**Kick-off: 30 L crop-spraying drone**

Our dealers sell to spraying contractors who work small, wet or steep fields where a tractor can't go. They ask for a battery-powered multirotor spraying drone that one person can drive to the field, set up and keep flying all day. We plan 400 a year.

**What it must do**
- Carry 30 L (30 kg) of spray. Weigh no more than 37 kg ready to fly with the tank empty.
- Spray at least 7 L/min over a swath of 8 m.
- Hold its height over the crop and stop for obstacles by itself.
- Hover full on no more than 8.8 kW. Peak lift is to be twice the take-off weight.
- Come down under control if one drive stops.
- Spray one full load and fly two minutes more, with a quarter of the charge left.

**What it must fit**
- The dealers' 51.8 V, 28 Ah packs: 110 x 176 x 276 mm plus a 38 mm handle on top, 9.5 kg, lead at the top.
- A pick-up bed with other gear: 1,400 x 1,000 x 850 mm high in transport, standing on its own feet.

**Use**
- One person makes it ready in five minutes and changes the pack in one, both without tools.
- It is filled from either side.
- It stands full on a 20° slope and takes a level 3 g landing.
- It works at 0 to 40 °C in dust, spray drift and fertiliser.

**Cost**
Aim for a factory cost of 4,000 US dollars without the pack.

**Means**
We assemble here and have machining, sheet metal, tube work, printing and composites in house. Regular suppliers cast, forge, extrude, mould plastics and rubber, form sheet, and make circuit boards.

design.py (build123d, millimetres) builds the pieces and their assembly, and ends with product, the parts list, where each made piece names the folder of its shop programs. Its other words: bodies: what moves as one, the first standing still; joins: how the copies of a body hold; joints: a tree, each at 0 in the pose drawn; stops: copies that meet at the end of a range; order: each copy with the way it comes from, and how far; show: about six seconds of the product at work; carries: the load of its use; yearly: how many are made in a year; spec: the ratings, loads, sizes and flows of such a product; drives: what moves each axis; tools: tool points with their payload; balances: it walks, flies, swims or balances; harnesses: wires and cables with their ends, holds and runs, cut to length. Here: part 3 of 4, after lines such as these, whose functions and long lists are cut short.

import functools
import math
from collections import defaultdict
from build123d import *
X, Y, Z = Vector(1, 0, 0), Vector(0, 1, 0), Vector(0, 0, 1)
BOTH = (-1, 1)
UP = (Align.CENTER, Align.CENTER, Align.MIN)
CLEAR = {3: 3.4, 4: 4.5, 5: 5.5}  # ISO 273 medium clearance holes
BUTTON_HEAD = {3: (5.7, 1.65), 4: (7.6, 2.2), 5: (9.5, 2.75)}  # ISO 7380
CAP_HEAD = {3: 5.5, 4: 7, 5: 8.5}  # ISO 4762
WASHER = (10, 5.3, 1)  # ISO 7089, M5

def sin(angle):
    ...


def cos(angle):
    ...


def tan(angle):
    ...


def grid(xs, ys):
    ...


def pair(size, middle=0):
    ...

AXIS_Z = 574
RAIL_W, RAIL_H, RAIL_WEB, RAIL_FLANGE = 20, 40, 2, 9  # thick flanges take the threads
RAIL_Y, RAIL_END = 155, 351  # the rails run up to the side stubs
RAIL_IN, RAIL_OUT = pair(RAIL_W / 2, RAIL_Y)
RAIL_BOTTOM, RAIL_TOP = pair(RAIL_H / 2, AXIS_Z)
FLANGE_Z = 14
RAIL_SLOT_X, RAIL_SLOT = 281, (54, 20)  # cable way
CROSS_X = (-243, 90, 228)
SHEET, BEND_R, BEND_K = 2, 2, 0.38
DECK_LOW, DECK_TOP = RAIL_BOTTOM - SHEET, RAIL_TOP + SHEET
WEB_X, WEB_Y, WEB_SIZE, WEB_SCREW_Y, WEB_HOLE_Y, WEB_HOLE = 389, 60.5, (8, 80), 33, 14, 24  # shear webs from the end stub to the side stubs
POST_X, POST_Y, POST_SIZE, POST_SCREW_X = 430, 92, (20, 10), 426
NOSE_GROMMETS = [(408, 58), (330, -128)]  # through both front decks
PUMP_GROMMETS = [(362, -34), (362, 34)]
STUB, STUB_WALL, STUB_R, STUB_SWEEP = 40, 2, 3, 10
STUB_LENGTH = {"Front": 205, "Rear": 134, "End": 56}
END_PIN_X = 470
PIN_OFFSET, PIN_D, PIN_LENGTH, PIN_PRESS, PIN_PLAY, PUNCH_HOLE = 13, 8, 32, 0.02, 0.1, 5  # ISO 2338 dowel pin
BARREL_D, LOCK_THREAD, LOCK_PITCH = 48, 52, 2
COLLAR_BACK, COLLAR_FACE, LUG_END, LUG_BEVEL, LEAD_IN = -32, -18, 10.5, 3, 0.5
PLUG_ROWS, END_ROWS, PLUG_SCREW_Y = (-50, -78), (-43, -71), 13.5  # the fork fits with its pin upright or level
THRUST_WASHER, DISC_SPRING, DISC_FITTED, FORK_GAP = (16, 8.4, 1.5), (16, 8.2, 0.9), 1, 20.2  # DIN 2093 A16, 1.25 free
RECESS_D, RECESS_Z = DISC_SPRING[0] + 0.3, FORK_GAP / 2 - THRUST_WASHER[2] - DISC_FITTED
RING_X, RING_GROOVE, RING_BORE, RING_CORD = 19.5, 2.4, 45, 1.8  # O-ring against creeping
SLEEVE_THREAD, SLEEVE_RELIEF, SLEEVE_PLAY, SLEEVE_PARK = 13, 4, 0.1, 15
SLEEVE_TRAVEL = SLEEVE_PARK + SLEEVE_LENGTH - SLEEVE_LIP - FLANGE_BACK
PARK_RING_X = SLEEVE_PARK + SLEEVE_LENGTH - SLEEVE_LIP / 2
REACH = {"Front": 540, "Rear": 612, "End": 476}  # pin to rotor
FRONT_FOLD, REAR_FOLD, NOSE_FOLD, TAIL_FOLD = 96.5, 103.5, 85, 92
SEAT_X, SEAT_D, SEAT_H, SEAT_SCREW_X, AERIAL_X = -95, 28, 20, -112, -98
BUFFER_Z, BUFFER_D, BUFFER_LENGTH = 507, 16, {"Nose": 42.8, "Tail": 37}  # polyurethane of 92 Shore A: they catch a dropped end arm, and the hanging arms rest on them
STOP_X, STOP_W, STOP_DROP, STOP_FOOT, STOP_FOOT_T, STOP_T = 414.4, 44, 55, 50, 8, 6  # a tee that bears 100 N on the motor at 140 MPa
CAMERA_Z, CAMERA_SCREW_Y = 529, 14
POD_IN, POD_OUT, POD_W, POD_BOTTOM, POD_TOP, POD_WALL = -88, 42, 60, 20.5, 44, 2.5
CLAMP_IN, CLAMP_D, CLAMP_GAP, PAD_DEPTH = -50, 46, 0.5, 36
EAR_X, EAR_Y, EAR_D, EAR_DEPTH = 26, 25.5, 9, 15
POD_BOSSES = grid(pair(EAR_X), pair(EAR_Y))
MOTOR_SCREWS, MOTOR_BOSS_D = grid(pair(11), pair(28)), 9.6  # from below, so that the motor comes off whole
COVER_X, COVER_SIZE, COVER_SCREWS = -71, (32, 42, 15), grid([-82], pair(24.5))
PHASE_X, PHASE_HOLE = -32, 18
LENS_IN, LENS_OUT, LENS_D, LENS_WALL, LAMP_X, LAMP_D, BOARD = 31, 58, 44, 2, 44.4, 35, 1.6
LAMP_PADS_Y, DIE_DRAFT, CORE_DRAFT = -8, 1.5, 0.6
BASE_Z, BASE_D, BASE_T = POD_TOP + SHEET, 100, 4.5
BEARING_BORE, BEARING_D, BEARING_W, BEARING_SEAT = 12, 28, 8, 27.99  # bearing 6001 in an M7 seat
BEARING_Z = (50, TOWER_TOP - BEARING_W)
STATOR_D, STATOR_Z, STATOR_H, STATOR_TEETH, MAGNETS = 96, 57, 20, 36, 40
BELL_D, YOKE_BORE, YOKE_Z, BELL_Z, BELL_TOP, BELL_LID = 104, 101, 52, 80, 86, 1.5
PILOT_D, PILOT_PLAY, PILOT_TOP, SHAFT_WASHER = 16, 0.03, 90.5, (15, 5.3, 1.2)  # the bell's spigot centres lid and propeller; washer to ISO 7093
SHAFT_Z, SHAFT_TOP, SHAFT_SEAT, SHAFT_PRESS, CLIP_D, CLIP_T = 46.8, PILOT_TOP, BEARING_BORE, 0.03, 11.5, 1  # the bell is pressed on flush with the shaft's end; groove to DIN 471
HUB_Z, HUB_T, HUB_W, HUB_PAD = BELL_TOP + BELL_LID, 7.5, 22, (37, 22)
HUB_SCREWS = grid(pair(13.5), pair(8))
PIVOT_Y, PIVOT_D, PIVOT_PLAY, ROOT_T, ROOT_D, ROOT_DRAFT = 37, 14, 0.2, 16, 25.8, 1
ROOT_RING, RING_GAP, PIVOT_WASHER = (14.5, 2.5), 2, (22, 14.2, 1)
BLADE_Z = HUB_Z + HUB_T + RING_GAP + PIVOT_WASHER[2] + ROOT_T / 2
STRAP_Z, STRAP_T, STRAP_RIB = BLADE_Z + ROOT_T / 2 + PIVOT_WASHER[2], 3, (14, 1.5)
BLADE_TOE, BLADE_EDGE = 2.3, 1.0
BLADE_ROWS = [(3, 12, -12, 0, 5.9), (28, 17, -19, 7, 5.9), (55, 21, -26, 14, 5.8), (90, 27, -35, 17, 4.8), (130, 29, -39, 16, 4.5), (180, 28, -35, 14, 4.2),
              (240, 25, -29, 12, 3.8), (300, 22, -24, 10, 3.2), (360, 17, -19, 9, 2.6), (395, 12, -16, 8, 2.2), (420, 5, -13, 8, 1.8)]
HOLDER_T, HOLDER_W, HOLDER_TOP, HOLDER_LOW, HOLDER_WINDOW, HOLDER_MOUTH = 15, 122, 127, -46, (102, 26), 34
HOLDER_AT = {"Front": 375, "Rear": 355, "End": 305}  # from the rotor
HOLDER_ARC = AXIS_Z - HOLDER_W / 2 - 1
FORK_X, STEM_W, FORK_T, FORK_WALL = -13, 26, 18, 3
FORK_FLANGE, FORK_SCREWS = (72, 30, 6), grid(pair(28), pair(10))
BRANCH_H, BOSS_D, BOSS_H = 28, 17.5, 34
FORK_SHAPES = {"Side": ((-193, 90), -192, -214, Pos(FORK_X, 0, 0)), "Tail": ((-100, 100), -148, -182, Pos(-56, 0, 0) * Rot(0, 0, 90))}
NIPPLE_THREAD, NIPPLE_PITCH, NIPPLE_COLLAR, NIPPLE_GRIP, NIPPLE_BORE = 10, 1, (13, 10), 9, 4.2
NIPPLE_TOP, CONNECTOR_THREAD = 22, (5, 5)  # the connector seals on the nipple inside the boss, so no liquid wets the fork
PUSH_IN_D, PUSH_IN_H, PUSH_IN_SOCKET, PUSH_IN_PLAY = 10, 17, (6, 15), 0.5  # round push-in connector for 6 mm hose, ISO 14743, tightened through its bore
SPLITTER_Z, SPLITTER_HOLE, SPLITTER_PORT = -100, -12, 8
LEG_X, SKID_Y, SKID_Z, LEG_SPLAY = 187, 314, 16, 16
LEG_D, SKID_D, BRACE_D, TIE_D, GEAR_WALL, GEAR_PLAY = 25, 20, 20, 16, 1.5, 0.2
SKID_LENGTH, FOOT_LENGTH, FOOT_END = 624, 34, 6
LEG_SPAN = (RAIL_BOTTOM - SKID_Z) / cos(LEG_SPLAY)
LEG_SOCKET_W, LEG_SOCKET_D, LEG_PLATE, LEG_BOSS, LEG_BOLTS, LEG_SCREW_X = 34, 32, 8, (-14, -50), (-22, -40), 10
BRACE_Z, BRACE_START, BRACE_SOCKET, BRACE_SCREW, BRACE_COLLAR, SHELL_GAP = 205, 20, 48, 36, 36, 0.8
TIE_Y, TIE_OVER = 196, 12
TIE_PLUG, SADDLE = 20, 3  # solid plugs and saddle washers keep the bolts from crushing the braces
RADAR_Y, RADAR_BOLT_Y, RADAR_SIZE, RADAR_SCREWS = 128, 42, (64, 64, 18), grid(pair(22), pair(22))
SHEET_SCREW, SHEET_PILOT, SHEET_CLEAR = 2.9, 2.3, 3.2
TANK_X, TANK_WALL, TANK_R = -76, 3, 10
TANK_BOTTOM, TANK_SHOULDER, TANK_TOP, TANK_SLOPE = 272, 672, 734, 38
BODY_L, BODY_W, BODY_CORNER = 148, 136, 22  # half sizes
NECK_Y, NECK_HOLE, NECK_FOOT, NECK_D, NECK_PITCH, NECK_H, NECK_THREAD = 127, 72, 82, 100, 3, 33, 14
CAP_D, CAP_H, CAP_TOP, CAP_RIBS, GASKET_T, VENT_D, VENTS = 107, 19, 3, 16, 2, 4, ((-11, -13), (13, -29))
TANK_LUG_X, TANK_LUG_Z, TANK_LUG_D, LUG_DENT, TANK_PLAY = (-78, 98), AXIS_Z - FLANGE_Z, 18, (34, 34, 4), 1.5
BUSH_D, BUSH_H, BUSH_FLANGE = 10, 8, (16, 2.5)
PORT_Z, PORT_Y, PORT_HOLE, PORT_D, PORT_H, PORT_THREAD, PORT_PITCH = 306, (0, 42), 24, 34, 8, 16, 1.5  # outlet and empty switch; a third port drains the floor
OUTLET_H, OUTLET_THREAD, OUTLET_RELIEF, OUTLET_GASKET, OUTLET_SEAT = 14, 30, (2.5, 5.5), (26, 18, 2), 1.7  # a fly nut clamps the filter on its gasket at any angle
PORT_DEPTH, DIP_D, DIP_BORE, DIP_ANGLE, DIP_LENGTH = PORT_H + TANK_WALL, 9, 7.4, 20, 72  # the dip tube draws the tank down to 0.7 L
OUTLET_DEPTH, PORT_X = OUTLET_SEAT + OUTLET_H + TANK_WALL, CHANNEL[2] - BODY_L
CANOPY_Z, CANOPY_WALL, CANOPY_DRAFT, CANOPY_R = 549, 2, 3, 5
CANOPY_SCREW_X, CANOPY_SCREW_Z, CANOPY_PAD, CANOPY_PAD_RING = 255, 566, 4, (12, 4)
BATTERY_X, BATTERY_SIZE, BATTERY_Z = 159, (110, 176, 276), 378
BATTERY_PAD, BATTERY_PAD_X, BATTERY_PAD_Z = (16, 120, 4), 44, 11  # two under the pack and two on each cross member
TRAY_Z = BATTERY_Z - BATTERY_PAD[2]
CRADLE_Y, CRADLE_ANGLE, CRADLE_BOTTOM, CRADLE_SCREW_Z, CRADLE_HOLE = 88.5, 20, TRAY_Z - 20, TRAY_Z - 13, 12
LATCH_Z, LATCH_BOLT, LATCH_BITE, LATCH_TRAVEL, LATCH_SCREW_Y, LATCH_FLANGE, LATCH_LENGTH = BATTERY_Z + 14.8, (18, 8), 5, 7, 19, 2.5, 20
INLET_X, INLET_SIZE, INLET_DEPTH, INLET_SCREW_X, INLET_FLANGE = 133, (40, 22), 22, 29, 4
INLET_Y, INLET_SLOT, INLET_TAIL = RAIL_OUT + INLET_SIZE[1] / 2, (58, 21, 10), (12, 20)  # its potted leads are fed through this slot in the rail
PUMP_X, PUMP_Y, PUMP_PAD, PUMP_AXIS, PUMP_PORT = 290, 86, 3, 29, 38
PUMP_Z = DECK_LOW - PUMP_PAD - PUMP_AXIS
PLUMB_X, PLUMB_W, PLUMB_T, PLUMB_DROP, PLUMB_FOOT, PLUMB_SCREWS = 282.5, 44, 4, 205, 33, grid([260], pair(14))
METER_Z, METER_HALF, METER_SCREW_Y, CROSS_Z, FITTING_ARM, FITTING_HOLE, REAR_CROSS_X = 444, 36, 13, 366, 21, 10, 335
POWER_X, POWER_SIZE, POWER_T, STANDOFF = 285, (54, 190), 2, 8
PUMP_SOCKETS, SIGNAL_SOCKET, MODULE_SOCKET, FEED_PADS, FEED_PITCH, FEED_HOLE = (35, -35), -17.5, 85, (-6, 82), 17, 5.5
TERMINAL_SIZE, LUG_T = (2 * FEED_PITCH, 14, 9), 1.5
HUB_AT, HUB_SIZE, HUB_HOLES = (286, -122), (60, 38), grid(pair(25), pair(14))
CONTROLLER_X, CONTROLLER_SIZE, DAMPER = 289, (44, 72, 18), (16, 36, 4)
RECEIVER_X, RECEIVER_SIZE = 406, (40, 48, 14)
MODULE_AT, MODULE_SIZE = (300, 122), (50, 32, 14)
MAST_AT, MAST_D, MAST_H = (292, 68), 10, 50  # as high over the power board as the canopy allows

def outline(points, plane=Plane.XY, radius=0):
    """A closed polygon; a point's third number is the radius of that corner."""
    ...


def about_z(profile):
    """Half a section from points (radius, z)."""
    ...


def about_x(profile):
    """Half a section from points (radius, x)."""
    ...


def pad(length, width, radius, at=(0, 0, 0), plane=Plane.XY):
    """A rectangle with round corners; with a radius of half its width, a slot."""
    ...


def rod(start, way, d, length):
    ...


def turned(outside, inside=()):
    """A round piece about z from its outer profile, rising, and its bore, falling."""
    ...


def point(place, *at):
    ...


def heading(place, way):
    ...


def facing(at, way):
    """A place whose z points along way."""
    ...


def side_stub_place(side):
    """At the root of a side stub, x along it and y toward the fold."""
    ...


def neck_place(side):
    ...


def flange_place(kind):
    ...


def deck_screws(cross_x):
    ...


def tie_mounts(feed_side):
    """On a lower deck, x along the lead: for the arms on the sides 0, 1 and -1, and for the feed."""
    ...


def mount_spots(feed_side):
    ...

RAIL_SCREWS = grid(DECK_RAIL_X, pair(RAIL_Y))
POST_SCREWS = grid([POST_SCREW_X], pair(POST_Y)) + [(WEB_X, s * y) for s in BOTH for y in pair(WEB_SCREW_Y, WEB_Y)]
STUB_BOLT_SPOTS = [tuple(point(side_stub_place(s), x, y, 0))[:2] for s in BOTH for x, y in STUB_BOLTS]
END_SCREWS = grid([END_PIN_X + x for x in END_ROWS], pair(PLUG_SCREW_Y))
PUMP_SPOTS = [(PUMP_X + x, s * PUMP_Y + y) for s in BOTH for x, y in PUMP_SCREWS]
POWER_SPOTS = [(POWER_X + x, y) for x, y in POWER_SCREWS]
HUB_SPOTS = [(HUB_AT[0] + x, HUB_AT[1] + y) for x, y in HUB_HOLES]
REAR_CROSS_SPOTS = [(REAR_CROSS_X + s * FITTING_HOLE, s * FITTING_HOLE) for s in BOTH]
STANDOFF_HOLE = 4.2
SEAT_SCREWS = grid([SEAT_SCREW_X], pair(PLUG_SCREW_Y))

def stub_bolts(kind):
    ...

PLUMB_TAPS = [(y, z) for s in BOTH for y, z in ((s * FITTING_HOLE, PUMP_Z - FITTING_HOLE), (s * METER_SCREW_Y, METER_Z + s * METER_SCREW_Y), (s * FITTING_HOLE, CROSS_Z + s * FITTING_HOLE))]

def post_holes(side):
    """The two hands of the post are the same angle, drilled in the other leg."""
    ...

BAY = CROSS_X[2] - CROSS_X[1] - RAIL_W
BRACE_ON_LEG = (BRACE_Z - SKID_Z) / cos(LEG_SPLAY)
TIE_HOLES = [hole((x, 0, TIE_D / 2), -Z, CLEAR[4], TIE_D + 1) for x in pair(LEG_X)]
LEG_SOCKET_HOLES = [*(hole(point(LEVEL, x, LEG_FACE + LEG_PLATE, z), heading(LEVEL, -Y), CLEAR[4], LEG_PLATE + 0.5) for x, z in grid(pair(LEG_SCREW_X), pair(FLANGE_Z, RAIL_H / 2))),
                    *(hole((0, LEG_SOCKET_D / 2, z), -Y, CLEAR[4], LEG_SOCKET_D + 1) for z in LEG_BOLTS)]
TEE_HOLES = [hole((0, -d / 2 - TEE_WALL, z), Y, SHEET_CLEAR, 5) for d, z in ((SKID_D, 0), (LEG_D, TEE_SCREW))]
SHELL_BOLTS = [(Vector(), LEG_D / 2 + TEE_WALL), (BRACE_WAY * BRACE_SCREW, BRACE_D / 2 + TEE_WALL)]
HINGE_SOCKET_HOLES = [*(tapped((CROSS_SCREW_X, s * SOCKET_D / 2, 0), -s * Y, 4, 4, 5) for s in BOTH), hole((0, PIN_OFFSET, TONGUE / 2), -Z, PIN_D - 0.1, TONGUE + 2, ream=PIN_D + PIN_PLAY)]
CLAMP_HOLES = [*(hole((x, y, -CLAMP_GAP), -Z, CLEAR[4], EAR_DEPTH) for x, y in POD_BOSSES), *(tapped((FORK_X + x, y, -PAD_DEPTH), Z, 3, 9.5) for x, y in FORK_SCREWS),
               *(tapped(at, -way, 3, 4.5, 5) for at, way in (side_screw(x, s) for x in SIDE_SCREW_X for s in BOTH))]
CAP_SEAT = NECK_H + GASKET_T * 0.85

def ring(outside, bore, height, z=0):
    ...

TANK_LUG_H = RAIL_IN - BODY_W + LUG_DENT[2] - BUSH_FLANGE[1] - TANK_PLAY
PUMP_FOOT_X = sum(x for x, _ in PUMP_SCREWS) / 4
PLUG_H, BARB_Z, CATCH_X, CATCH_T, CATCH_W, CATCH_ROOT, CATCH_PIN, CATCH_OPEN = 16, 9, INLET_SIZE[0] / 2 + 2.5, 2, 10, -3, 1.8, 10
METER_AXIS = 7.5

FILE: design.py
def make_flow_meter():
    """The flow runs along y."""
    with BuildPart() as part:
        revolve(about_z([(0, 0), (15, 0), (15, 17), (13, 20), (0, 20)]))
        add([rod((x, y, 0), Z, 8, 6) for x, y in grid(pair(METER_SCREW_Y), pair(METER_SCREW_Y))])
        add([rod((0, -half, METER_AXIS), Y, d, 2 * half) for d, half in ((12, 24), (7, METER_HALF))])
        add([rod((0, -METER_HALF, METER_AXIS), Y, 5, 2 * METER_HALF), *(rod((x, y, 0), Z, CLEAR[3], 6) for x, y in grid(pair(METER_SCREW_Y), pair(METER_SCREW_Y)))], mode=Mode.SUBTRACT)
    return part.part


FILTER_OUT, FILTER_PORT, FILTER_TOP, FILTER_COLLAR, FILTER_NECK, FILTER_SPIGOT, NUT_DEPTH = 22, 15, 34, (27, 3), 20, 8, 10
DIP_KNEE = OUTLET_DEPTH + 6


def make_outlet_filter():
    """x out from the gasket."""
    with BuildPart() as part:
        extrude(pad(26, 54, 10, (FILTER_OUT, 0, -14)), 28)
        add([rod((0, 0, 0), -X, OUTLET_GASKET[1] - 0.3, FILTER_SPIGOT), rod((0, 0, 0), X, *FILTER_COLLAR), rod((0, 0, 0), X, FILTER_NECK, 12), rod((FILTER_OUT, 0, -30), Z, 24, 18)])
        add([rod((FILTER_OUT, y, 0), Z, 19, FILTER_TOP) for y in pair(FILTER_PORT)])
        extrude(pad(20, 46, 8, (FILTER_OUT, 0, -10)), 20, mode=Mode.SUBTRACT)
        add([rod((-FILTER_SPIGOT, 0, 0), X, DIP_BORE, FILTER_SPIGOT + FILTER_OUT), *(rod((FILTER_OUT, y, 0), Z, 8, FILTER_TOP) for y in pair(FILTER_PORT))], mode=Mode.SUBTRACT)
        knee = X * -DIP_KNEE
        with BuildLine() as dip:
            FilletPolyline(X * -FILTER_SPIGOT, knee, knee - Vector(cos(DIP_ANGLE), 0, sin(DIP_ANGLE)) * DIP_LENGTH, radius=20)
        with BuildSketch(Plane.YZ.offset(-FILTER_SPIGOT)):
            Circle(DIP_D / 2)
            Circle(DIP_BORE / 2, mode=Mode.SUBTRACT)
        sweep(path=dip.line)
    return part.part


def make_filter_nut():
    lip = FILTER_COLLAR[1]
    with BuildPart() as part:
        revolve(about_x([(OUTLET_THREAD / 2, -NUT_DEPTH), (18.5, -NUT_DEPTH), (18.5, lip + 3), (FILTER_NECK / 2 + 0.2, lip + 3), (FILTER_NECK / 2 + 0.2, lip), (OUTLET_THREAD / 2, lip)]), Axis.X)
        add([rod((-NUT_DEPTH, 18.5 * cos(a), 18.5 * sin(a)), X, 4, NUT_DEPTH + lip + 3) for a in range(15, 360, 45)])
    return part.part


def make_drain_plug():
    with BuildPart() as part:
        add(turned([(PORT_THREAD / 2, -PORT_DEPTH), (PORT_THREAD / 2, 0), (13, 0), (13, 3)]))
        extrude(pad(25, 4, 1.5, (0, 0, 3)), 9)
    return part.part


def make_tank_bush():
    d, thick = BUSH_FLANGE
    return turned([(BUSH_D / 2 + 0.15, -BUSH_H), (BUSH_D / 2 + 0.15, 0), (d / 2, 0), (d / 2, thick)], [(2, thick), (2, -BUSH_H)])


SWITCH_OUT = 14


def make_level_switch():
    with BuildPart() as part:
        revolve(about_x([(0, -20), (5, -15), (5, -PORT_DEPTH), (PORT_THREAD / 2, -PORT_DEPTH), (PORT_THREAD / 2, 0), (6, 0), (6, SWITCH_OUT), (0, SWITCH_OUT)]), Axis.X)
        with BuildSketch(Plane.YZ):
            RegularPolygon(12, 6)
        extrude(amount=7)
    return part.part


def make_fill_strainer():
    return turned([(0, -50), (24, -50), (NECK_HOLE / 2 - 3.4, 3), (NECK_HOLE / 2 + 2, 3), (NECK_HOLE / 2 + 2, 4)], [(NECK_HOLE / 2 - 4.2, 4), (23.2, -49.2), (0, -49.2)])


NOZZLE_FLANGE = -33


def make_nozzle_body():
    """The drip valve points to +x."""
    with BuildPart() as part:
        revolve(about_z([(0, 0), (7.5, 0), (7.5, -24), (13, -27), (13, NOZZLE_FLANGE), (9, NOZZLE_FLANGE), (9, NOZZLE_FLANGE - 9), (0, NOZZLE_FLANGE - 9)]))
        add([rod((0, 0, -15), X, 13, 14), rod((11, 0, -15), X, 19, 8)])
        for x, r in ((18, 10), (22, 13.5), (31, 13.5), (37, 9)):
            with BuildSketch(Plane.YZ.offset(x)):
                with Locations((0, -15)):
                    RegularPolygon(r, 8)
        loft(ruled=True)
        add([rod((0, 0, 0), -Z, NIPPLE_THREAD, NIPPLE_GRIP + 1), rod((0, 0, 0), -Z, 4, 50)], mode=Mode.SUBTRACT)
    return part.part


def make_nozzle_cap():
    with BuildPart() as part:
        revolve(about_z([(0, 0), (14, 0), (14, -11, 2), (7, -17), (4.5, -24, 1.5), (0, -24)]))
        extrude(outline([(-20, -3), (20, -3), (20, -17), (11, -19), (-11, -19), (-20, -17)], Plane.YZ, 2), 1.5, both=True)
        add([rod((0, 0, 0), -Z, 18, 9), rod((0, 0, 0), -Z, 1.6, 25)], mode=Mode.SUBTRACT)
    return part.part


def make_hose_connector():
    d, length = CONNECTOR_THREAD
    with BuildPart() as part:
        add(turned([(d / 2, -length), (d / 2, 0), (PUSH_IN_D / 2, 0), (PUSH_IN_D / 2, PUSH_IN_H)]))
        add(rod(Z * PUSH_IN_H, -Z, *PUSH_IN_SOCKET), mode=Mode.SUBTRACT)
        Hole(1.25)
    return part.part


def make_hose_splitter():
    """It lies on y = -7."""
    with BuildPart() as part:
        extrude(pad(2 * SPLITTER_PORT + 14, 14, 6.5, (0, 0, -16)), 18)
        add([rod((0, 0, 0), Z, 13.6, FITTING_ARM), *(rod((x, 0, 0), -Z, 12, FITTING_ARM) for x in pair(SPLITTER_PORT))])
        extrude(pad(2 * SPLITTER_PORT + 7, 7, 3, (0, 0, -6)), 5, mode=Mode.SUBTRACT)
        add([rod((0, 0, -2), Z, 6, 30), *(rod((x, 0, -2), -Z, 4, 30) for x in pair(SPLITTER_PORT)), rod((0, -7, SPLITTER_HOLE), Y, SHEET_CLEAR, 14)], mode=Mode.SUBTRACT)
    return part.part


def make_radar():
    with BuildPart() as part:
        extrude(pad(*RADAR_SIZE[:2], 6), RADAR_SIZE[2])
        chamfer(part.edges().group_by(Axis.Z)[-1], 2.5)
        extrude(pad(RADAR_SIZE[0] - 12, RADAR_SIZE[1] - 12, 3, (0, 0, RADAR_SIZE[2])), -0.6, mode=Mode.SUBTRACT)
        add([rod((x, y, 0), Z, 3, 7) for x, y in RADAR_SCREWS], mode=Mode.SUBTRACT)
    return part.part


CAMERA_SIZE = (88, 24, 18)


def make_camera():
    with BuildPart() as part:
        extrude(pad(*CAMERA_SIZE[:2], 10), CAMERA_SIZE[2])
        for x, d in ((0, 15), (-32, 19), (32, 19)):
            add(rod((x, 0, CAMERA_SIZE[2]), Z, d, 4))
            add(rod((x, 0, CAMERA_SIZE[2] + 3), Z, d - 4, 1), mode=Mode.SUBTRACT)
        add([rod((x, 0, 0), Z, 3, 7) for x in pair(CAMERA_SCREW_Y)], mode=Mode.SUBTRACT)
    return part.part


def make_aerial():
    return turned([(2.5, -104), (4, -102), (4.5, -24), (6, -20), (6, 0), (3, 0), (3, 4)])


def cased_unit(length, width, height):
    with BuildPart() as part:
        extrude(pad(length, width, 3), height)
        chamfer(part.edges().group_by(Axis.Z)[-1], 1.2)
    return part.part


def make_flight_controller():
    return cased_unit(*CONTROLLER_SIZE)


def make_radio_receiver():
    return cased_unit(*RECEIVER_SIZE)


def make_power_module():
    return cased_unit(*MODULE_SIZE)


COMPASS_D = 48


def make_satellite_compass():
    return turned([(COMPASS_D / 2, 0), (COMPASS_D / 2, 9), (COMPASS_D / 2 - 5, 13)])


def grommet(d, wall, panel):
    r, lip = d / 2, 1.5
    return turned([(r + lip, -lip), (r + lip, 0), (r, 0), (r, panel), (r + lip, panel), (r + lip, panel + lip)], [(r - wall, panel + lip), (r - wall, -lip)])


def make_slot_grommet():
    def slot(grow, z):
        return pad(*(size + 2 * grow for size in RAIL_SLOT), RAIL_SLOT[1] / 2 + grow, (0, 0, z))

    with BuildPart() as part:
        extrude(slot(0, 0), RAIL_WEB)
        for z in (-1, RAIL_WEB):
            extrude(slot(1, z), 1)
        extrude(slot(-1, -1), RAIL_WEB + 2, mode=Mode.SUBTRACT)
    return part.part


def make_saddle_washer():
    """Origin on the axis of the brace, which runs along y."""
    with BuildPart() as part:
        add(ring(16, CLEAR[4], BRACE_D / 2 + SADDLE))
        add(rod((0, -10, 0), Y, BRACE_D, 20), mode=Mode.SUBTRACT)
    return part.part


# Standard parts

def screw(size, length, head):
    with BuildPart() as part:
        revolve(about_z([(0, -length), (0.38 * size, -length), (size / 2, 0.12 * size - length), (size / 2, 0), *head, (0, head[-1][1])]))
        with BuildSketch(Plane.XY.offset(head[-1][1])):
            RegularPolygon(0.36 * size, 6)
        extrude(amount=-0.4 * size, mode=Mode.SUBTRACT)
    return part.part


def button_screw(size, length):
    d, h = BUTTON_HEAD[size]
    return screw(size, length, [(d / 2, 0), (d / 2, 0.15 * h), (0.455 * d, 0.4 * h), (0.205 * d, h)])


def cap_screw(size, length):
    d = CAP_HEAD[size]
    return screw(size, length, [(d / 2, 0), (d / 2, 0.9 * size), (0.45 * d, size)])


def tapping_screw(length):
    return turned([(0.3, -length), (SHEET_SCREW / 2, 2.3 - length), (SHEET_SCREW / 2, 0), (2.75, 0), (2.75, 1.4), (1.8, 2.4)])


def make_hinge_pin():
    return turned([(PIN_D / 2 - 0.8, 0), (PIN_D / 2, 0.8), (PIN_D / 2, PIN_LENGTH - 0.8), (PIN_D / 2 - 0.8, PIN_LENGTH)])


def make_disc_spring():
    outside, bore, thick = DISC_SPRING
    return turned([(outside / 2, DISC_FITTED - thick), (outside / 2, DISC_FITTED)], [(bore / 2, thick), (bore / 2, 0)])


def lock_nut(size, flats, hexagon, height):
    with BuildPart() as part:
        with BuildSketch():
            RegularPolygon(flats / 2, 6, major_radius=False)
        extrude(amount=hexagon)
        with Locations((0, 0, hexagon)):
            Cone(0.47 * flats, 0.4 * flats, height - hexagon, align=UP)
        Cylinder(size / 2, height, align=UP, mode=Mode.SUBTRACT)
    return part.part


def make_clinch_nut():
    return turned([(STANDOFF_HOLE / 2, -0.9), (STANDOFF_HOLE / 2, 0), (3.15, 0), (3.15, 1.5)], [(1.5, 1.5), (1.5, -0.9)])


def make_bearing_outer():
    r, shield = BEARING_D / 2, 8.6
    return turned([(shield, 0.3), (11.5, 0.3), (11.5, 0), (r, 0), (r, BEARING_W)], [(11.5, BEARING_W), (11.5, BEARING_W - 0.3), (shield, BEARING_W - 0.3)])


def make_shaft_clip():
    with BuildPart() as part:
        with BuildSketch():
            Circle(7.6)
            with Locations(*grid([7.2], pair(2.4))):
                Circle(1.8)
                Circle(0.85, mode=Mode.SUBTRACT)
            Circle(CLIP_D / 2, mode=Mode.SUBTRACT)
            Rectangle(10, 1.4, align=(Align.MIN, Align.CENTER), mode=Mode.SUBTRACT)
        extrude(amount=CLIP_T)
    return part.part


def o_ring(bore, cord):
    with BuildPart() as part:
        Torus((bore + cord) / 2, cord / 2)
    return part.part

# Where each copy sits, what it moves with, and when it is fitted.
# Screws in tapped holes are set with threadlocker, or a nylon patch where they touch plastics; bolts have nylon-insert nuts. M5 screws are A4-80, at 6 N m,
# but 2.2 N m in the feed terminals. The four M4 of a pod clamp are drawn up crosswise to 1.5 N m.

PLACES, BODIES, JOINS, JOINTS, DRIVES, STOPS, ORDER = defaultdict(list), defaultdict(list, frame=[]), [], [], [], [], []
TAIL, NOSE = Location(), Rot(0, 0, 180)
FLIP, ALONG = Rot(180, 0, 0), Plane.YZ.location


def fit(steps, piece, places, body="frame", way=None, travel=40, join=None):
    """Copies of a piece, which come from way, or else down their own z."""
    batches, names = defaultdict(list), []
    for place in places if isinstance(places, list) else [places]:
        PLACES[piece].append(place)
        names.append(f"{piece}-{len(PLACES[piece])}")
        batches[tuple(round(v, 6) for v in (heading(place, Z) if way is None else way))].append(names[-1])
    BODIES[body] += names
    JOINS.extend([name, *join] for name in names if join)
    steps += [{"put": batch, "from": list(direction), "travel": travel} for direction, batch in batches.items()]
    return names if isinstance(places, list) else names[0]


def together(steps):
    """The last two steps are the parts of one bought unit."""
    steps[-2]["put"] += steps[-1]["put"]
    steps.pop()


def fit_group(steps, name, own_steps, way, travel):
    steps += [{"group": name, "steps": own_steps}, {"put": ["@" + name], "from": way, "travel": travel}]


def level(frame, spots, z, way=Z):
    return [frame * facing((x, y, z), way) for x, y in spots]


def mouths(frame, holes, above=0):
    return [frame * facing(h["at"] - h["along"] * above, -h["along"]) for h in holes]


def side_joint(end, side, kind):
    return end * side_stub_place(side) * Pos(STUB_LENGTH[kind] - COLLAR_BACK, 0, 0)


END_JOINT = Pos(END_PIN_X, 0, AXIS_Z) * Rot(-90, 0, 0)
# kind of arm, joint, fold, roll of the pod, sense of the rotor; with the arms open all six shafts are upright
ARMS = {"nose": ("End", NOSE * END_JOINT, NOSE_FOLD, 90, 1), "tail": ("End", END_JOINT, TAIL_FOLD, 90, -1),
        "rear left": ("Rear", side_joint(TAIL, -1, "Rear"), REAR_FOLD, 180, 1), "rear right": ("Rear", side_joint(TAIL, 1, "Rear"), REAR_FOLD, 0, 1),
        "front left": ("Front", side_joint(NOSE, 1, "Front"), FRONT_FOLD, 0, -1), "front right": ("Front", side_joint(NOSE, -1, "Front"), FRONT_FOLD, 180, -1)}
BLADE_RANGES = ((-2, 240), (-2, 235))  # from its mate right round to that blade's root, leading or trailing edge first


def socket_place(name):
    _, joint, fold, _, _ = ARMS[name]
    return joint * Pos(0, PIN_OFFSET, 0) * Rot(0, 0, fold) * Pos(0, -PIN_OFFSET, 0)


def tube_place(name):
    return socket_place(name) * Rot(ARMS[name][3], 0, 0)


def pod_place(name):
    return tube_place(name) * Pos(REACH[ARMS[name][0]], 0, 0)


def fork_kind(name):
    return "Tail" if name == "tail" else "Side"


def fork_place(name):
    return pod_place(name) * Pos(0, 0, -PAD_DEPTH) * FORK_SHAPES[fork_kind(name)][3]


def inboard(name):
    """Which side of its pod faces the tank when a side arm is folded."""
    return -1 if ARMS[name][3] > 90 else 1


def upright(name):
    """A joint's place with z up."""
    return ARMS[name][1] * Rot(ARMS[name][3], 0, 0)


def build_frame():
    fit(ORDER, "Left rail", Pos(0, -RAIL_Y, AXIS_Z))
    fit(ORDER, "Cross member", Pos(CROSS_X[0], 0, AXIS_Z), way=Y)
    for name, x, turn in (("middle member", CROSS_X[1], 180), ("rear member", CROSS_X[2], 0)):
        steps, foot = [], Pos(x, 0, 0) * Rot(0, 0, turn)
        fit(steps, "Cross member", foot * Pos(0, 0, AXIS_Z))
        for piece, side, angle in (("Right cradle post", 1, 180), ("Left cradle post", -1, 90)):
            post = foot * Pos(-RAIL_W / 2, -side * CRADLE_Y, 0) * Rot(0, 0, angle)
            fit(steps, piece, post, way=heading(foot, -X))
            fit(steps, "Button screw M4x10", [p * FLIP for p in mouths(post, post_holes(side)[:2], -SHEET)])
        fit_group(ORDER, name, steps, Y, 40)
    fit(ORDER, "Right rail", Pos(0, RAIL_Y, AXIS_Z), way=Y)
    fit(ORDER, "Button screw M4x30", [facing((x, s * RAIL_OUT, z), s * Y) for s in BOTH for x, z in grid(CROSS_X, pair(FLANGE_Z, AXIS_Z))])
    for s, rail_name in zip(BOTH, ("Left rail-1", "Right rail-1")):
        slots = [Plane((x, s * (RAIL_IN + RAIL_WEB), AXIS_Z), x_dir=X, z_dir=-s * Y).location for x in pair(RAIL_SLOT_X)]
        fit(ORDER, "Slot grommet", slots, travel=15, join=(rail_name, "snap"))
    tray = fit(ORDER, "Battery tray", Pos(BATTERY_X, 0, TRAY_Z - SHEET), way=-Z, travel=60)
    fit(ORDER, "Battery pad", [Pos(x, 0, TRAY_Z) for x in pair(BATTERY_PAD_X, BATTERY_X)], travel=10, join=(tray, "glue"))
    for s, member in zip(BOTH, ("Cross member-2", "Cross member-3")):
        fit(ORDER, "Battery pad", [Pos(BATTERY_X + s * BAY / 2, 0, z) * Rot(0, -90 * s, 0) for z in pair(BATTERY_PAD_Z, AXIS_Z)], join=(member, "glue"))
    build_latch()
    posts = pair(BAY / 2 - CRADLE_HOLE, BATTERY_X)
    fit(ORDER, "Button screw M4x12", [facing((x, y, CRADLE_SCREW_Z), y * Y) for x, y in grid(posts, (-CRADLE_Y - SHEET, CRADLE_Y + 2 * SHEET))])
    fit(ORDER, "Lock nut M4", [facing((x, s * (CRADLE_Y - SHEET), CRADLE_SCREW_Z), -s * Y) for x, s in grid(posts, BOTH)], travel=15)
    inlet, catch = fit(ORDER, "Power inlet", INLET, way=Y), fit(ORDER, "Plug catch", INLET, "plug catch", Y)
    together(ORDER)
    JOINTS.append({"name": "plug catch", "type": "hinge", "on": "frame", "moves": "plug catch", "at": point(INLET, CATCH_X, 0, CATCH_ROOT), "axis": Y, "range": [0, CATCH_OPEN], "holds_by": [inlet, catch]})
    fit(ORDER, "Button screw M3x10", [facing((x, RAIL_OUT + INLET_FLANGE, z), Y) for x, z in grid(pair(INLET_SCREW_X, INLET_X), pair(FLANGE_Z, AXIS_Z))])


def build_latch():
    steps, latch = [], Pos(BATTERY_X, CRADLE_Y + 2 * SHEET, LATCH_Z) * Rot(0, 0, 90)
    carrier = fit(steps, "Latch plate", latch * Pos(-SHEET, 0, 0) * ALONG)
    fit(steps, "Clinch nut", [latch * facing((-SHEET, y, 0), -X) for y in pair(LATCH_SCREW_Y)], join=(carrier, "press"))
    case, bolt = fit(steps, "Latch case", latch, way=Y), fit(steps, "Latch bolt", latch, "battery latch", Y)
    together(steps)
    fit(steps, "Button screw M3x6", [latch * facing((LATCH_FLANGE, y, 0), X) for y in pair(LATCH_SCREW_Y)])
    fit_group(ORDER, "battery latch", steps, Y, 30)
    JOINTS.append({"name": "battery latch", "type": "slide", "on": "frame", "moves": "battery latch", "at": latch.position, "axis": Y, "range": [0, LATCH_TRAVEL], "holds_by": [case, bolt]})
    STOPS.extend({"joint": "battery latch", "at": at, "between": [bolt, case]} for at in (0, LATCH_TRAVEL))


def on_bracket(z, out=0):
    return NOSE * Pos(PLUMB_X + out, 0, z) * ALONG


def build_pumps():
    """Meter, cross and pumps are each pushed onto their short hose along its axis, and only then screwed down; they come off the same way."""
    fit(ORDER, "Plumbing bracket", NOSE * Pos(PLUMB_X, 0, DECK_LOW) * FLIP)
    fit(ORDER, "Button screw M4x12", level(NOSE, PLUMB_SCREWS, RAIL_BOTTOM))
    fit(ORDER, "Lock nut M4", level(NOSE, PLUMB_SCREWS, DECK_LOW - PLUMB_T, -Z), travel=15)
    for k, (piece, place, way) in enumerate((("Hose tee", on_bracket(PUMP_Z, 7.5), None), ("Flow meter", on_bracket(METER_Z), -Z), ("Hose cross", on_bracket(CROSS_Z, 7.5), -Z))):
        fit(ORDER, piece, place, way=way)
        fit(ORDER, "Button screw M3x10", [NOSE * facing((PLUMB_X + 6, y, z), X) for y, z in PLUMB_TAPS[k::3]])
    for k, s in enumerate(BOTH, 1):
        steps, place = [], NOSE * Pos(PUMP_X, s * PUMP_Y, PUMP_Z)
        pump, out = fit(steps, "Pump", place), heading(place, s * Y)
        fit(steps, "Pump pad", place * Pos(PUMP_FOOT_X, 0, PUMP_AXIS))
        # the ports' collets grip the stems
        fit(steps, "Suction elbow", place * Pos(0, s * PUMP_PORT, 0) * Rot(0, 0, 90 - 90 * s), way=out, travel=25, join=(pump, "press"))
        fit(steps, "Hose reducer", place * facing((0, -s * PUMP_PORT, 0), -s * Y), travel=25, join=(pump, "press"))
        ORDER.extend([{"group": f"pump {k}", "steps": steps}, {"put": [f"@pump {k}"], "path": [out * 20, Z * -40]}])
    fit(ORDER, "Button screw M4x12", level(NOSE, PUMP_SPOTS, RAIL_BOTTOM))


def build_end(which, end, cross_x, arms):
    steps, feed_side = [], 1 if end is TAIL else -1
    lower = fit(steps, f"{which} lower deck", end * Pos(0, 0, DECK_LOW))
    fit(steps, "Standoff", level(end, POWER_SPOTS, DECK_LOW), way=-Z, join=(lower, "press"))
    if end is TAIL:
        fit(steps, "Clinch nut", level(end, REAR_CROSS_SPOTS, RAIL_BOTTOM), join=(lower, "press"))
    for lead, place in tie_mounts(feed_side).items():
        MOUNTS[which, lead] = (fit(steps, "Tie mount", end * place), end * place)
    fit(steps, "Deck web", [end * Pos(WEB_X, y, AXIS_Z) for y in pair(WEB_Y)])
    fit(steps, "Deck post", [end * Pos(POST_X, y, AXIS_Z) for y in pair(POST_Y)])
    fit(steps, "Button screw M4x8", level(end, mount_spots(feed_side) + POST_SCREWS, DECK_LOW, -Z))
    fit_group(ORDER, f"{which.lower()} floor", steps, -Z, 260)
    fit(ORDER, "Button screw M4x8", level(end, deck_screws(cross_x), DECK_LOW, -Z))
    fit(ORDER, "Cap screw M5x10", level(end, RAIL_SCREWS, DECK_LOW, -Z))  # they end short of the cables in the rails
    if end is NOSE:
        fit(ORDER, "Grommet", level(end, NOSE_GROMMETS + PUMP_GROMMETS, DECK_LOW), join=(lower, "snap"))
        build_pumps()
    else:
        fit(ORDER, "Hose cross", Pos(REAR_CROSS_X, 0, DECK_LOW - 7.5) * FLIP * Rot(0, 0, 90))
        fit(ORDER, "Button screw M3x10", level(end, REAR_CROSS_SPOTS, DECK_LOW - 6, -Z))
    steps, terminal = [], end * Pos(POWER_X + FEED_PADS[0], feed_side * FEED_PADS[1], DECK_LOW + STANDOFF + POWER_T)
    board = fit(steps, "Power board", end * Pos(POWER_X, 0, DECK_LOW + STANDOFF))
    fit(steps, "Feed terminal", terminal, join=(board, "solder"))
    fit_group(ORDER, f"{which.lower()} board", steps, Z, 40)
    fit(ORDER, "Button screw M3x6", level(end, POWER_SPOTS, DECK_LOW + STANDOFF + POWER_T))
    fit(ORDER, "Button screw M5x8", level(terminal, grid(pair(FEED_PITCH / 2), [0]), TERMINAL_SIZE[2] + LUG_T))
    for name in arms:
        kind, joint, up, steps = *ARMS[name][:2], upright(name), []
        STUBS[name] = fit(steps, f"{kind} stub", up)
        if kind != "End":
            for row in (stub_bolts(kind)[2:], stub_bolts(kind)[:2]):  # a dab of glue keeps the spacers until the bolts are in
                fit(steps, "Stub spacer", level(up, row, STUB_WALL - STUB / 2), way=heading(joint, -X), travel=70, join=(STUBS[name], "glue"))
        fit_group(ORDER, f"{name} stub", steps, Z, 60)
    steps = []
    upper = fit(steps, f"{which} upper deck", end * Pos(0, 0, RAIL_TOP))
    if end is NOSE:
        fit(steps, "Standoff", level(end, HUB_SPOTS, RAIL_TOP), way=-Z, join=(upper, "press"))
        fit(steps, "Grommet", level(end, NOSE_GROMMETS, RAIL_TOP), join=(upper, "snap"))
        fit(steps, "Compass mast", end * Pos(*MAST_AT, DECK_TOP))
        fit(steps, "Button screw M4x10", level(end, [MAST_AT], RAIL_TOP, -Z))
    fit_group(ORDER, f"{which.lower()} deck", steps, Z, 40)
    fit(ORDER, "Button screw M4x8", level(end, deck_screws(cross_x) + POST_SCREWS, DECK_TOP))
    fit(ORDER, "Cap screw M5x10", level(end, RAIL_SCREWS, DECK_TOP))
    fit(ORDER, "Cap screw M5x55", level(end, STUB_BOLT_SPOTS, DECK_TOP), travel=65)
    fit(ORDER, "Washer M5", level(end, STUB_BOLT_SPOTS, DECK_LOW, -Z), travel=16)
    fit(ORDER, "Lock nut M5", level(end, STUB_BOLT_SPOTS, DECK_LOW - WASHER[2], -Z), travel=16)


def screw_arm_in(name):
    """The screws that hold an arm's fork in its stub; at the ends they hold the stop too."""
    kind, up, rows, steps = ARMS[name][0], upright(name), grid(PLUG_ROWS, pair(PLUG_SCREW_Y)), []
    if kind == "Front":
        fit(ORDER, "Aerial seat", up * Pos(SEAT_X, 0, STUB / 2))
        fit(ORDER, "Button screw M4x12", level(up, rows[2:], STUB / 2 + SHEET))
        fit(ORDER, "Button screw M4x5", level(up, SEAT_SCREWS, STUB / 2 + SHEET))
    if kind != "End":
        fit(ORDER, "Button screw M4x10", level(up, rows[:2] if kind == "Front" else rows, STUB / 2) + level(up, rows, -STUB / 2, -Z))
        return
    end = NOSE if name == "nose" else TAIL
    fit(ORDER, "Button screw M5x12", level(end, END_SCREWS, DECK_TOP))
    fit(steps, "Stop bracket", end * Pos(STOP_X, 0, DECK_LOW) * FLIP)
    BUFFERS[name] = fit(steps, f"{name.title()} buffer", end * facing((STOP_X, 0, BUFFER_Z), X))
    fit(steps, "Button screw M4x16", end * facing((STOP_X - STOP_T, 0, BUFFER_Z), -X))
    fit_group(ORDER, f"{name} stop", steps, heading(end, Vector(-0.28, 0, -0.96)), 30)
    for s in BOTH:
        screws = fit([], "Button screw M5x20", level(end, [(x, y) for x, y in END_SCREWS if s * y > 0], DECK_LOW - STOP_FOOT_T, -Z))
        ORDER.append({"put": screws, "path": [Z * -24, heading(end, Y) * (s * 100)]})
    if end is NOSE:
        fit(ORDER, "Camera", end * Pos(STOP_X, 0, CAMERA_Z) * ALONG, way=Y, travel=80)
        fit(ORDER, "Button screw M3x12", [end * facing((STOP_X - STOP_T, y, CAMERA_Z), -X) for y in pair(CAMERA_SCREW_Y)])


def build_gear():
    clamps = []
    for name, side in (("left", NOSE), ("right", TAIL)):
        steps, skid = [], side * Pos(0, SKID_Y, SKID_Z) * Rot(LEG_SPLAY, 0, 0)
        fit(steps, "Skid", skid)
        sockets = []
        for s in BOTH:
            leg, out = skid * Pos(s * LEG_X, 0, 0), heading(skid, s * X)
            clamps.append(leg * Pos(0, 0, BRACE_ON_LEG))
            sockets.append(leg * Pos(0, 0, LEG_SPAN))
            fit(steps, "Skid tee", leg, way=out, travel=160)
            fit(steps, "Leg", leg, travel=60)
            fit(steps, "Tapping screw 2.9x9.5", mouths(leg, TEE_HOLES), travel=15)
            fit(steps, "Leg socket", sockets[-1], travel=60)
            fit(steps, "Button screw M4x40", mouths(sockets[-1], LEG_SOCKET_HOLES[4:]), travel=50)
            fit(steps, "Lock nut M4", [p * FLIP for p in mouths(sockets[-1], LEG_SOCKET_HOLES[4:], -LEG_SOCKET_D)], travel=15)
            fit(steps, "Skid cap", skid * facing((s * SKID_LENGTH / 2, 0, 0), s * X), join=(f"Skid-{len(PLACES['Skid'])}", "press"))
        fit_group(ORDER, f"{name} legs", steps, heading(side, Y), 60)
        fit(ORDER, "Button screw M4x16", [p for socket in sockets for p in mouths(socket, LEG_SOCKET_HOLES[:4])])
    for s in BOTH:
        for clamp in clamps:
            fit(ORDER, "Right brace shell" if s * heading(clamp, X).X > 0 else "Left brace shell", clamp, way=s * X)
        if s < 0:
            fit(ORDER, "Cross brace", [Pos(x, 0, BRACE_Z) for x in pair(LEG_X)], way=X)
    for (at, r), length in zip(SHELL_BOLTS, (40, 35)):
        fit(ORDER, f"Button screw M4x{length}", [facing(point(clamp, *at) - X * r, -X) for clamp in clamps], travel=50)
        fit(ORDER, "Lock nut M4", [facing(point(clamp, *at) + X * r, X) for clamp in clamps], travel=15)
    seat, crossings, bolts = BRACE_D / 2 + SADDLE, grid(pair(LEG_X), [TIE_Y]), grid([-LEG_X], pair(RADAR_BOLT_Y, RADAR_Y))
    tie = Pos(0, TIE_Y, BRACE_Z + seat + TIE_D / 2)
    fit(ORDER, "Saddle washer", [Pos(*spot, BRACE_Z) for spot in crossings])
    fit(ORDER, "Tie brace", tie)
    fit(ORDER, "Tube plug", [tie * Plane((s * (LEG_X + TIE_OVER), 0, 0), x_dir=Y, z_dir=s * X).location for s in BOTH], travel=25)
    fit(ORDER, "Cap screw M4x50", mouths(tie, TIE_HOLES), travel=55)
    fit(ORDER, "Saddle washer", [Pos(*spot, BRACE_Z) * FLIP for spot in crossings], travel=20)
    fit(ORDER, "Lock nut M4", level(TAIL, crossings, BRACE_Z - seat, -Z))
    steps = []
    fit(steps, "Radar bracket", RADAR_PLATE)
    fit(steps, "Radar", RADARS)
    fit(steps, "Button screw M3x8", [p for radar in RADARS for p in level(radar, RADAR_SCREWS, -SHEET, -Z)])
    fit(ORDER, "Saddle washer", [Pos(*spot, BRACE_Z) for spot in bolts], travel=15)
    fit(ORDER, "Saddle washer", [Pos(*spot, BRACE_Z) * FLIP for spot in bolts], travel=20)
    fit_group(ORDER, "radars", steps, -Z, 90)
    fit(ORDER, "Button screw M4x35", level(TAIL, bolts, BRACE_Z - seat - SHEET, -Z))
    fit(ORDER, "Lock nut M4", level(TAIL, bolts, BRACE_Z + seat), travel=15)


def build_avionics():
    deck = "Front upper deck-1"
    for piece, at, pads in (("Flight controller", (CONTROLLER_X, 0), pair(22)), ("Radio receiver", (RECEIVER_X, 0), [0]), ("Power module", MODULE_AT, [0])):
        seat = NOSE * Pos(*at, DECK_TOP)
        dampers = fit(ORDER, "Damping pad", [seat * Pos(0, y, 0) * Rot(0, 0, 90) for y in pads], join=(deck, "glue"))
        unit = fit(ORDER, piece, seat * Pos(0, 0, DAMPER[2]))
        JOINS.extend([unit, damper, "glue"] for damper in dampers)
    fit(ORDER, "Signal hub", NOSE * Pos(*HUB_AT, RAIL_TOP + STANDOFF))
    fit(ORDER, "Button screw M3x6", level(NOSE, HUB_SPOTS, RAIL_TOP + STANDOFF + BOARD))
    fit(ORDER, "Satellite compass", NOSE * Pos(*MAST_AT, DECK_TOP + MAST_H), join=("Compass mast-1", "glue"))
    fit(ORDER, "Aerial", [upright(name) * Pos(AERIAL_X, 0, -STUB / 2) for name in ("front left", "front right")], way=-Z)


def build_tank():
    steps, home = [], Pos(TANK_X, 0, 0)
    tank = fit(steps, "Tank", home)
    necks = [home * neck_place(s) for s in BOTH]
    lugs = [home * facing((x, s * (BODY_W - LUG_DENT[2]), TANK_LUG_Z), s * Y) for x, s in grid(TANK_LUG_X, BOTH)]
    drain = home * Pos(0, 0, TANK_BOTTOM) * FLIP
    # necks, ports and lugs are spin-welded, the lugs in a jig that bears on the shoulders
    neck_names = fit(steps, "Filler neck", necks, join=(tank, "weld"))
    fit(steps, "Outlet port", PORTS[0] * Pos(-OUTLET_SEAT - OUTLET_H, 0, 0) * ALONG, join=(tank, "weld"))
    fit(steps, "Tank port", [PORTS[1] * Pos(-PORT_H, 0, 0) * ALONG, drain], join=(tank, "weld"))
    for place, lug in zip(lugs, fit(steps, "Tank lug", lugs, join=(tank, "weld"))):
        fit(steps, "Tank bush", place * Pos(0, 0, TANK_LUG_H), join=(lug, "press"))
    fit(steps, "Drain plug", drain * Pos(0, 0, PORT_H))
    fit(steps, "Level switch", PORTS[1], way=-X, travel=25)
    fit_group(ORDER, "tank", steps, Z, 400)
    fit(ORDER, "Button screw M4x30", [place * Pos(0, 0, RAIL_OUT - BODY_W + LUG_DENT[2]) for place in lugs])
    # the dip tube is hooked through the port, and the filter turned outlets up and held while the fly nut is tightened
    steps = []
    for piece in ("Outlet filter", "Filter nut", "Filter gasket"):
        fit(steps, piece, PORTS[0] * Pos(-(OUTLET_SEAT + OUTLET_GASKET[2]) / 2, 0, 0) * ALONG if piece == "Filter gasket" else PORTS[0])
    ORDER.append({"put": [step["put"][0] for step in steps], "turn": {"at": PORTS[0].position, "axis": X, "angle": 180},
                  "path": [X * ((OUTLET_DEPTH + OUTLET_SEAT) / 2 - DIP_KNEE), Vector(cos(DIP_ANGLE), 0, sin(DIP_ANGLE)) * (-DIP_LENGTH - 12)]})
    JOINS.extend([strainer, neck, "rests"] for strainer, neck in zip(fit(ORDER, "Fill strainer", necks, travel=90), neck_names))
    for name, neck, turn in zip(("left cap", "right cap"), necks, (0, 180)):
        steps, seat = [], neck * Pos(0, 0, CAP_SEAT) * Rot(0, 0, turn)
        cap = fit(steps, "Tank cap", seat, name)
        fit(steps, "Cap gasket", seat * Pos(0, 0, -GASKET_T), name, heading(seat, -Z), join=(cap, "press"))  # it springs out behind the thread
        fit(steps, "Vent valve", seat * Plane((*VENTS[0], CAP_TOP), x_dir=Vector(VENTS[1]) - Vector(VENTS[0])).location, name, join=(cap, "snap"))
        fit_group(ORDER, name, steps, heading(seat, Z), 40)
        JOINTS.append({"name": name, "type": "screw", "on": "frame", "moves": name, "at": seat.position, "axis": heading(seat, Z), "pitch": NECK_PITCH, "range": [0, 1800], "comes_out": True})


def build_motor(name):
    pod, arm, rotor, steps, bell = pod_place(name), f"{name} arm", f"{name} rotor", [], []
    up = heading(pod, Z)
    base = fit(steps, "Motor base", pod, arm)
    fit(steps, "Phase grommet", pod * Pos(PHASE_X, 0, BASE_Z), arm, join=(base, "snap"))
    # No press force passes through the balls. The shaft stands bell end down in a blind nest, and the upper bearing is pressed by its inner ring down to the nest's face.
    # That face backs the outer ring as it enters the tower. A flat drift then presses both rings of the lower bearing at once, while the nest backs tower and shaft.
    spindle, lower_bearing = [], []
    shaft = fit(spindle, "Motor shaft", pod, rotor)
    for z, stage in zip(BEARING_Z, (lower_bearing, spindle)):
        fit(stage, "Bearing outer ring", pod * Pos(0, 0, z), arm, -up, join=(base, "press"))
        fit(stage, "Bearing inner ring", pod * Pos(0, 0, z), rotor, -up, join=(shaft, "press"))
        together(stage)
    fit_group(steps, f"{name} spindle", spindle, up, 40)
    steps += lower_bearing
    fit(steps, "Shaft clip", pod * Pos(0, 0, BEARING_Z[0] - CLIP_T), rotor, -up, join=(shaft, "snap"))
    stator = fit(steps, "Stator", pod, arm, join=(base, "glue"))
    top = fit(bell, "Motor bell", pod, rotor, join=(shaft, "press"))
    magnets = fit(bell, "Magnet ring", pod, rotor, -up, join=(top, "glue"))
    fit_group(steps, f"{name} bell", bell, up, 50)
    fit(steps, "Bell lid", pod * Pos(0, 0, BELL_TOP), rotor)
    fit(steps, "Shaft washer", pod * Pos(0, 0, PILOT_TOP), rotor)
    fit(steps, "Button screw M5x10", pod * Pos(0, 0, PILOT_TOP + SHAFT_WASHER[2]), rotor)  # the torque passes it by, from the bell to the hub's four screws
    JOINTS.append({"name": rotor, "type": "hinge", "on": arm, "moves": rotor, "at": point(pod, 0, 0, STATOR_Z), "axis": up * ARMS[name][4], "after": OPEN})
    # 11.1 kg of thrust at 2,800 rpm and 4.2 N m lifts the full aircraft, and half a minute's spraying brings that down to 4; 25 kg at 4,200 rpm and 9.5 N m
    DRIVES.append({"joint": rotor, "by": [stator, magnets], "rated": 4, "peak": 10, "speed": 4200 * 6, "brake": False})
    return steps


def build_drive(name):
    pod, arm, rotor, steps = pod_place(name), f"{name} arm", f"{name} rotor", []
    up = heading(pod, Z)
    housing = fit(steps, "Pod housing", pod, arm)
    fit(steps, "Speed controller", pod * Pos(0, 0, POD_BOTTOM + POD_WALL), arm, join=(housing, "glue"))  # bedded in thermal silicone; the pod is its heat sink
    fit(steps, "Pod lid", pod * Pos(0, 0, POD_TOP), arm)
    fit_group(steps, f"{name} motor", build_motor(name), up, 40)
    fit(steps, "Cap screw M4x30", level(pod, MOTOR_SCREWS, POD_BOTTOM, -Z), arm)
    fit(steps, "Lead cover", pod * Pos(0, 0, BASE_Z), arm)
    fit(steps, "Button screw M3x10", level(pod, COVER_SCREWS, BASE_Z + SHEET), arm)
    fit(steps, "Blade hub", pod, rotor)
    fit(steps, "Cap screw M4x16", level(pod, HUB_SCREWS, HUB_Z + HUB_T), rotor)
    sides = BOTH[::ARMS[name][4]]
    pivots = [(0, s * PIVOT_Y) for s in sides]
    fit(steps, "Root ring", level(pod, pivots, HUB_Z + HUB_T + RING_GAP / 2), rotor)
    washers = fit(steps, "Pivot washer", level(pod, pivots, HUB_Z + HUB_T + RING_GAP), rotor)
    blades = [fit(steps, "Blade CCW" if ARMS[name][4] > 0 else "Blade CW", pod * Pos(0, s * PIVOT_Y, BLADE_Z) * Rot(0, 0, 180 + s * BLADE_TOE), f"{name} blade {k}") for k, s in enumerate(sides, 1)]
    fit(steps, "Pivot washer", level(pod, pivots, STRAP_Z - PIVOT_WASHER[2]), rotor)
    fit(steps, "Blade strap", pod * Pos(0, 0, STRAP_Z), rotor)
    fit(steps, "Cap screw M5x25", level(pod, pivots, STRAP_Z + STRAP_T + STRAP_RIB[1]), rotor)
    for k, (s, blade_name, washer) in enumerate(zip(sides, blades, washers), 1):
        JOINTS.append({"name": f"{name} blade {k}", "type": "hinge", "on": rotor, "moves": f"{name} blade {k}", "at": point(pod, 0, s * PIVOT_Y, BLADE_Z), "axis": up * -s,
                       "range": BLADE_RANGES[k - 1], "after": OPEN, "holds_by": [washer, blade_name]})
    return steps


def build_fork(name):
    place, arm, steps = fork_place(name), f"{name} arm", []
    spread, _, top, _ = FORK_SHAPES[fork_kind(name)]
    fit(steps, f"{fork_kind(name)} fork", place, arm)
    for x in spread:
        under, down = place * Pos(x, 0, top - BOSS_H) * Rot(0, 0, 0 if x > 0 else 180), heading(place, -Z)
        fit(steps, "Nozzle nipple", under, arm, down, 50)
        fit(steps, "Hose connector", under * Pos(0, 0, NIPPLE_TOP), arm)
        fit(steps, "Nozzle body", under * Pos(0, 0, -NIPPLE_COLLAR[1]), arm, down)
        fit(steps, "Nozzle cap", under * Pos(0, 0, NOZZLE_FLANGE - NIPPLE_COLLAR[1]), arm, down)
        together(steps)
    fit(steps, "Hose splitter", place * Pos(0, FORK_T / 2 + 7, SPLITTER_Z), arm, heading(place, Y))
    fit(steps, "Tapping screw 2.9x22", place * facing((0, FORK_T / 2 + 14, SPLITTER_Z + SPLITTER_HOLE), Y), arm)
    return steps


def build_arm(name):
    kind, joint, fold, _, _ = ARMS[name]
    root, pod, arm, steps, lamp = socket_place(name), pod_place(name), f"{name} arm", [], []
    out, up, pin = heading(root, X), heading(pod, Z), joint * Pos(0, PIN_OFFSET, 0)
    hinge = {"name": f"{name} fold", "type": "hinge", "on": "frame", "moves": arm, "at": pin.position, "axis": heading(pin, Z), "range": [-fold, 0]}
    JOINTS.append(hinge)
    socket = fit(steps, "Hinge socket", root, arm)
    fit(steps, "Sleeve ring", root * Pos(RING_X, 0, 0) * ALONG, arm, travel=80, join=(socket, "snap"))
    park_ring = fit(steps, "Park ring", root * Pos(PARK_RING_X, 0, 0) * ALONG, arm, travel=30, join=(socket, "snap"))
    # on the bench, dry: a clip keeps springs and washers in their recesses until the lugs ride on them; the fork is pressed home, then the pin
    fit(steps, "Disc spring", [pin * facing((0, 0, s * RECESS_Z), s * Z) for s in BOTH], arm)
    washers = fit(steps, "Thrust washer", [root * Plane((0, PIN_OFFSET, s * (RECESS_Z + DISC_FITTED)), x_dir=X, z_dir=s * Z).location for s in BOTH], arm)
    fork = fit(steps, "Hinge fork", joint, way=heading(joint, -X))
    fit(steps, "Hinge pin", pin * Pos(0, 0, -PIN_LENGTH / 2), travel=45, join=(fork, "press"))
    hinge["holds_by"] = [washers[0], fork]
    TUBES[name] = fit(steps, f"{kind} arm tube", tube_place(name), arm, out, 80, join=(socket, "glue"))
    sleeve = fit(steps, "Lock sleeve", root * Pos(SLEEVE_PARK, 0, 0) * ALONG, f"{name} sleeve", travel=REACH[kind] + 40)
    fit(steps, "Button screw M4x5", mouths(root, HINGE_SOCKET_HOLES[:2]), arm)  # they pin the bonded tube and stop the parked sleeve
    fit(steps, "Pod clamp", pod, arm, -up)
    lens = fit(lamp, "Lamp lens", pod * ALONG, arm)
    fit(lamp, "Lamp board", pod * Pos(LAMP_X, 0, 0) * ALONG, arm, -out, join=(lens, "glue"))
    fit_group(steps, f"{name} lamp", lamp, out, 30)
    fit(steps, "Button screw M3x6", mouths(pod, CLAMP_HOLES[-4:]), arm)
    fit_group(steps, f"{name} drive", build_drive(name), up, 60)
    fit(steps, "Cap screw M4x25", level(pod, POD_BOSSES, -EAR_DEPTH, -Z), arm)
    if name != "nose":
        fit_group(steps, f"{name} nozzles", build_fork(name), -up, 40)
        spots = [point(flange_place(fork_kind(name)), x, y, 0) for x, y in FORK_SCREWS]
        fit(steps, "Button screw M3x12", [fork_place(name) * facing(at + Z * (abs(at.Y) * tan(CORE_DRAFT) - FORK_FLANGE[2]), -Z) for at in spots], arm, travel=20)
    fit_group(ORDER, arm, steps, heading(joint, X), 60)
    screw_arm_in(name)
    STOPS.append({"joint": hinge["name"], "at": -fold, "between": [socket, fork]})
    if kind == "End":
        STOPS.append({"joint": hinge["name"], "at": 0, "between": [sleeve, BUFFERS[name]]})
    if kind == "Rear":
        hinge["after"] = {name.replace("rear", "front") + " fold": -FRONT_FOLD}
    JOINTS.append({"name": f"{name} lock", "type": "turn-slide", "on": arm, "moves": f"{name} sleeve", "at": point(root, SLEEVE_PARK, 0, 0), "axis": -out, "range": {"slide": [0, SLEEVE_TRAVEL], "turn": [0, 360 * SLEEVE_THREAD / LOCK_PITCH]},
                   "after": OPEN, "holds_by": [park_ring, sleeve]})

def build_canopies():
    for end, upper in ((NOSE, "Front upper deck-1"), (TAIL, "Rear upper deck-1")):
        fit(ORDER, "Canopy seal", end * Pos(0, 0, DECK_TOP), travel=5, join=(upper, "glue"))
        seats = [end * facing(at, way) for s in BOTH for at, way in (((POST_X + POST_SIZE[0] / 2, s * POST_Y, CANOPY_SCREW_Z), X), ((CANOPY_SCREW_X, s * RAIL_OUT, AXIS_Z - FLANGE_Z), s * Y))]
        fit(ORDER, "Canopy pad", seats, travel=10)
        fit(ORDER, "Canopy", end, travel=140)
        fit(ORDER, "Button screw M3x12", [seat * Pos(0, 0, CANOPY_PAD + CANOPY_WALL + 0.17) for seat in seats], travel=14)


def holder_travel(kind):
    return BLADE_ROWS[-1][0] - HOLDER_AT[kind] + HOLDER_T / 2 + 2


def build_loose_pieces():
    steps = []
    pack = fit(steps, "Battery", Pos(BATTERY_X, 0, BATTERY_Z), "battery")
    fit(steps, "Battery handle", Pos(BATTERY_X, 0, BATTERY_Z + BATTERY_SIZE[2]), "battery")
    together(steps)
    ORDER.append({**steps[0], "travel": 380, "aside": {"Latch bolt-1": [0, LATCH_TRAVEL, 0]}})
    plug = fit(ORDER, "Battery plug", INLET, "battery plug")
    ORDER[-1]["aside"] = {"Plug catch-1": [1.5, 0, 0]}  # the barb tips the hook back
    JOINTS.append({"name": "battery", "type": "slide", "on": "frame", "moves": "battery", "at": [BATTERY_X, 0, BATTERY_Z], "axis": Z, "range": [0, 380], "comes_out": True,
                   "after": {"plug catch": CATCH_OPEN, "battery plug": INLET_DEPTH + 2, "battery latch": LATCH_TRAVEL}, "holds_by": ["Latch bolt-1", pack]})
    # the plug hangs on the pack's lead and leaves with it
    JOINTS.append({"name": "battery plug", "type": "slide", "on": "battery", "moves": "battery plug", "at": INLET.position, "axis": Z, "range": [0, INLET_DEPTH + 2], "comes_out": True,
                   "after": {"plug catch": CATCH_OPEN}, "holds_by": [plug, "Power inlet-1"]})
    STOPS.append({"joint": "battery plug", "at": 0, "between": [plug, "Power inlet-1"]})
    for name, (kind, *_) in ARMS.items():
        seat = pod_place(name) * Pos(-HOLDER_AT[kind], 0, 0)
        way, travel = heading(seat, -X), holder_travel(kind)
        fit(ORDER, "Blade holder", seat * Rot(0, 0, 90 - 90 * inboard(name)) * Pos(-HOLDER_T / 2, 0, 0) * ALONG, f"{name} holder", way, travel)
        JOINTS.append({"name": f"{name} holder", "type": "turn-slide", "on": f"{name} arm", "moves": f"{name} holder", "at": point(seat, 0, 0, -HOLDER_ARC), "axis": way, "loose": True,
                       "range": {"slide": [0, travel], "turn": sorted((0, HOLDERS_OFF[f"{name} holder.turn"]))}, "after": {**OPEN, f"{name} lock.slide": SLEEVE_TRAVEL}})


OPEN = {f"{name} fold": -arm[2] for name, arm in reversed(ARMS.items())}
LOCKED = {f"{name} lock.slide": SLEEVE_TRAVEL for name in ARMS}
HOLDERS_BACK = {f"{name} holder.slide": holder_travel(arm[0]) for name, arm in ARMS.items()}
HOLDERS_OFF = {f"{name} holder.turn": -90 * inboard(name) for name in ARMS}
STUBS, MOUNTS, TUBES, BUFFERS = {}, {}, {}, {}
PORTS = [Pos(TANK_X + PORT_X - out, y, PORT_Z) * NOSE for y, out in zip(PORT_Y, (OUTLET_H + OUTLET_SEAT, PORT_H))]
INLET = Pos(INLET_X, INLET_Y, RAIL_TOP)
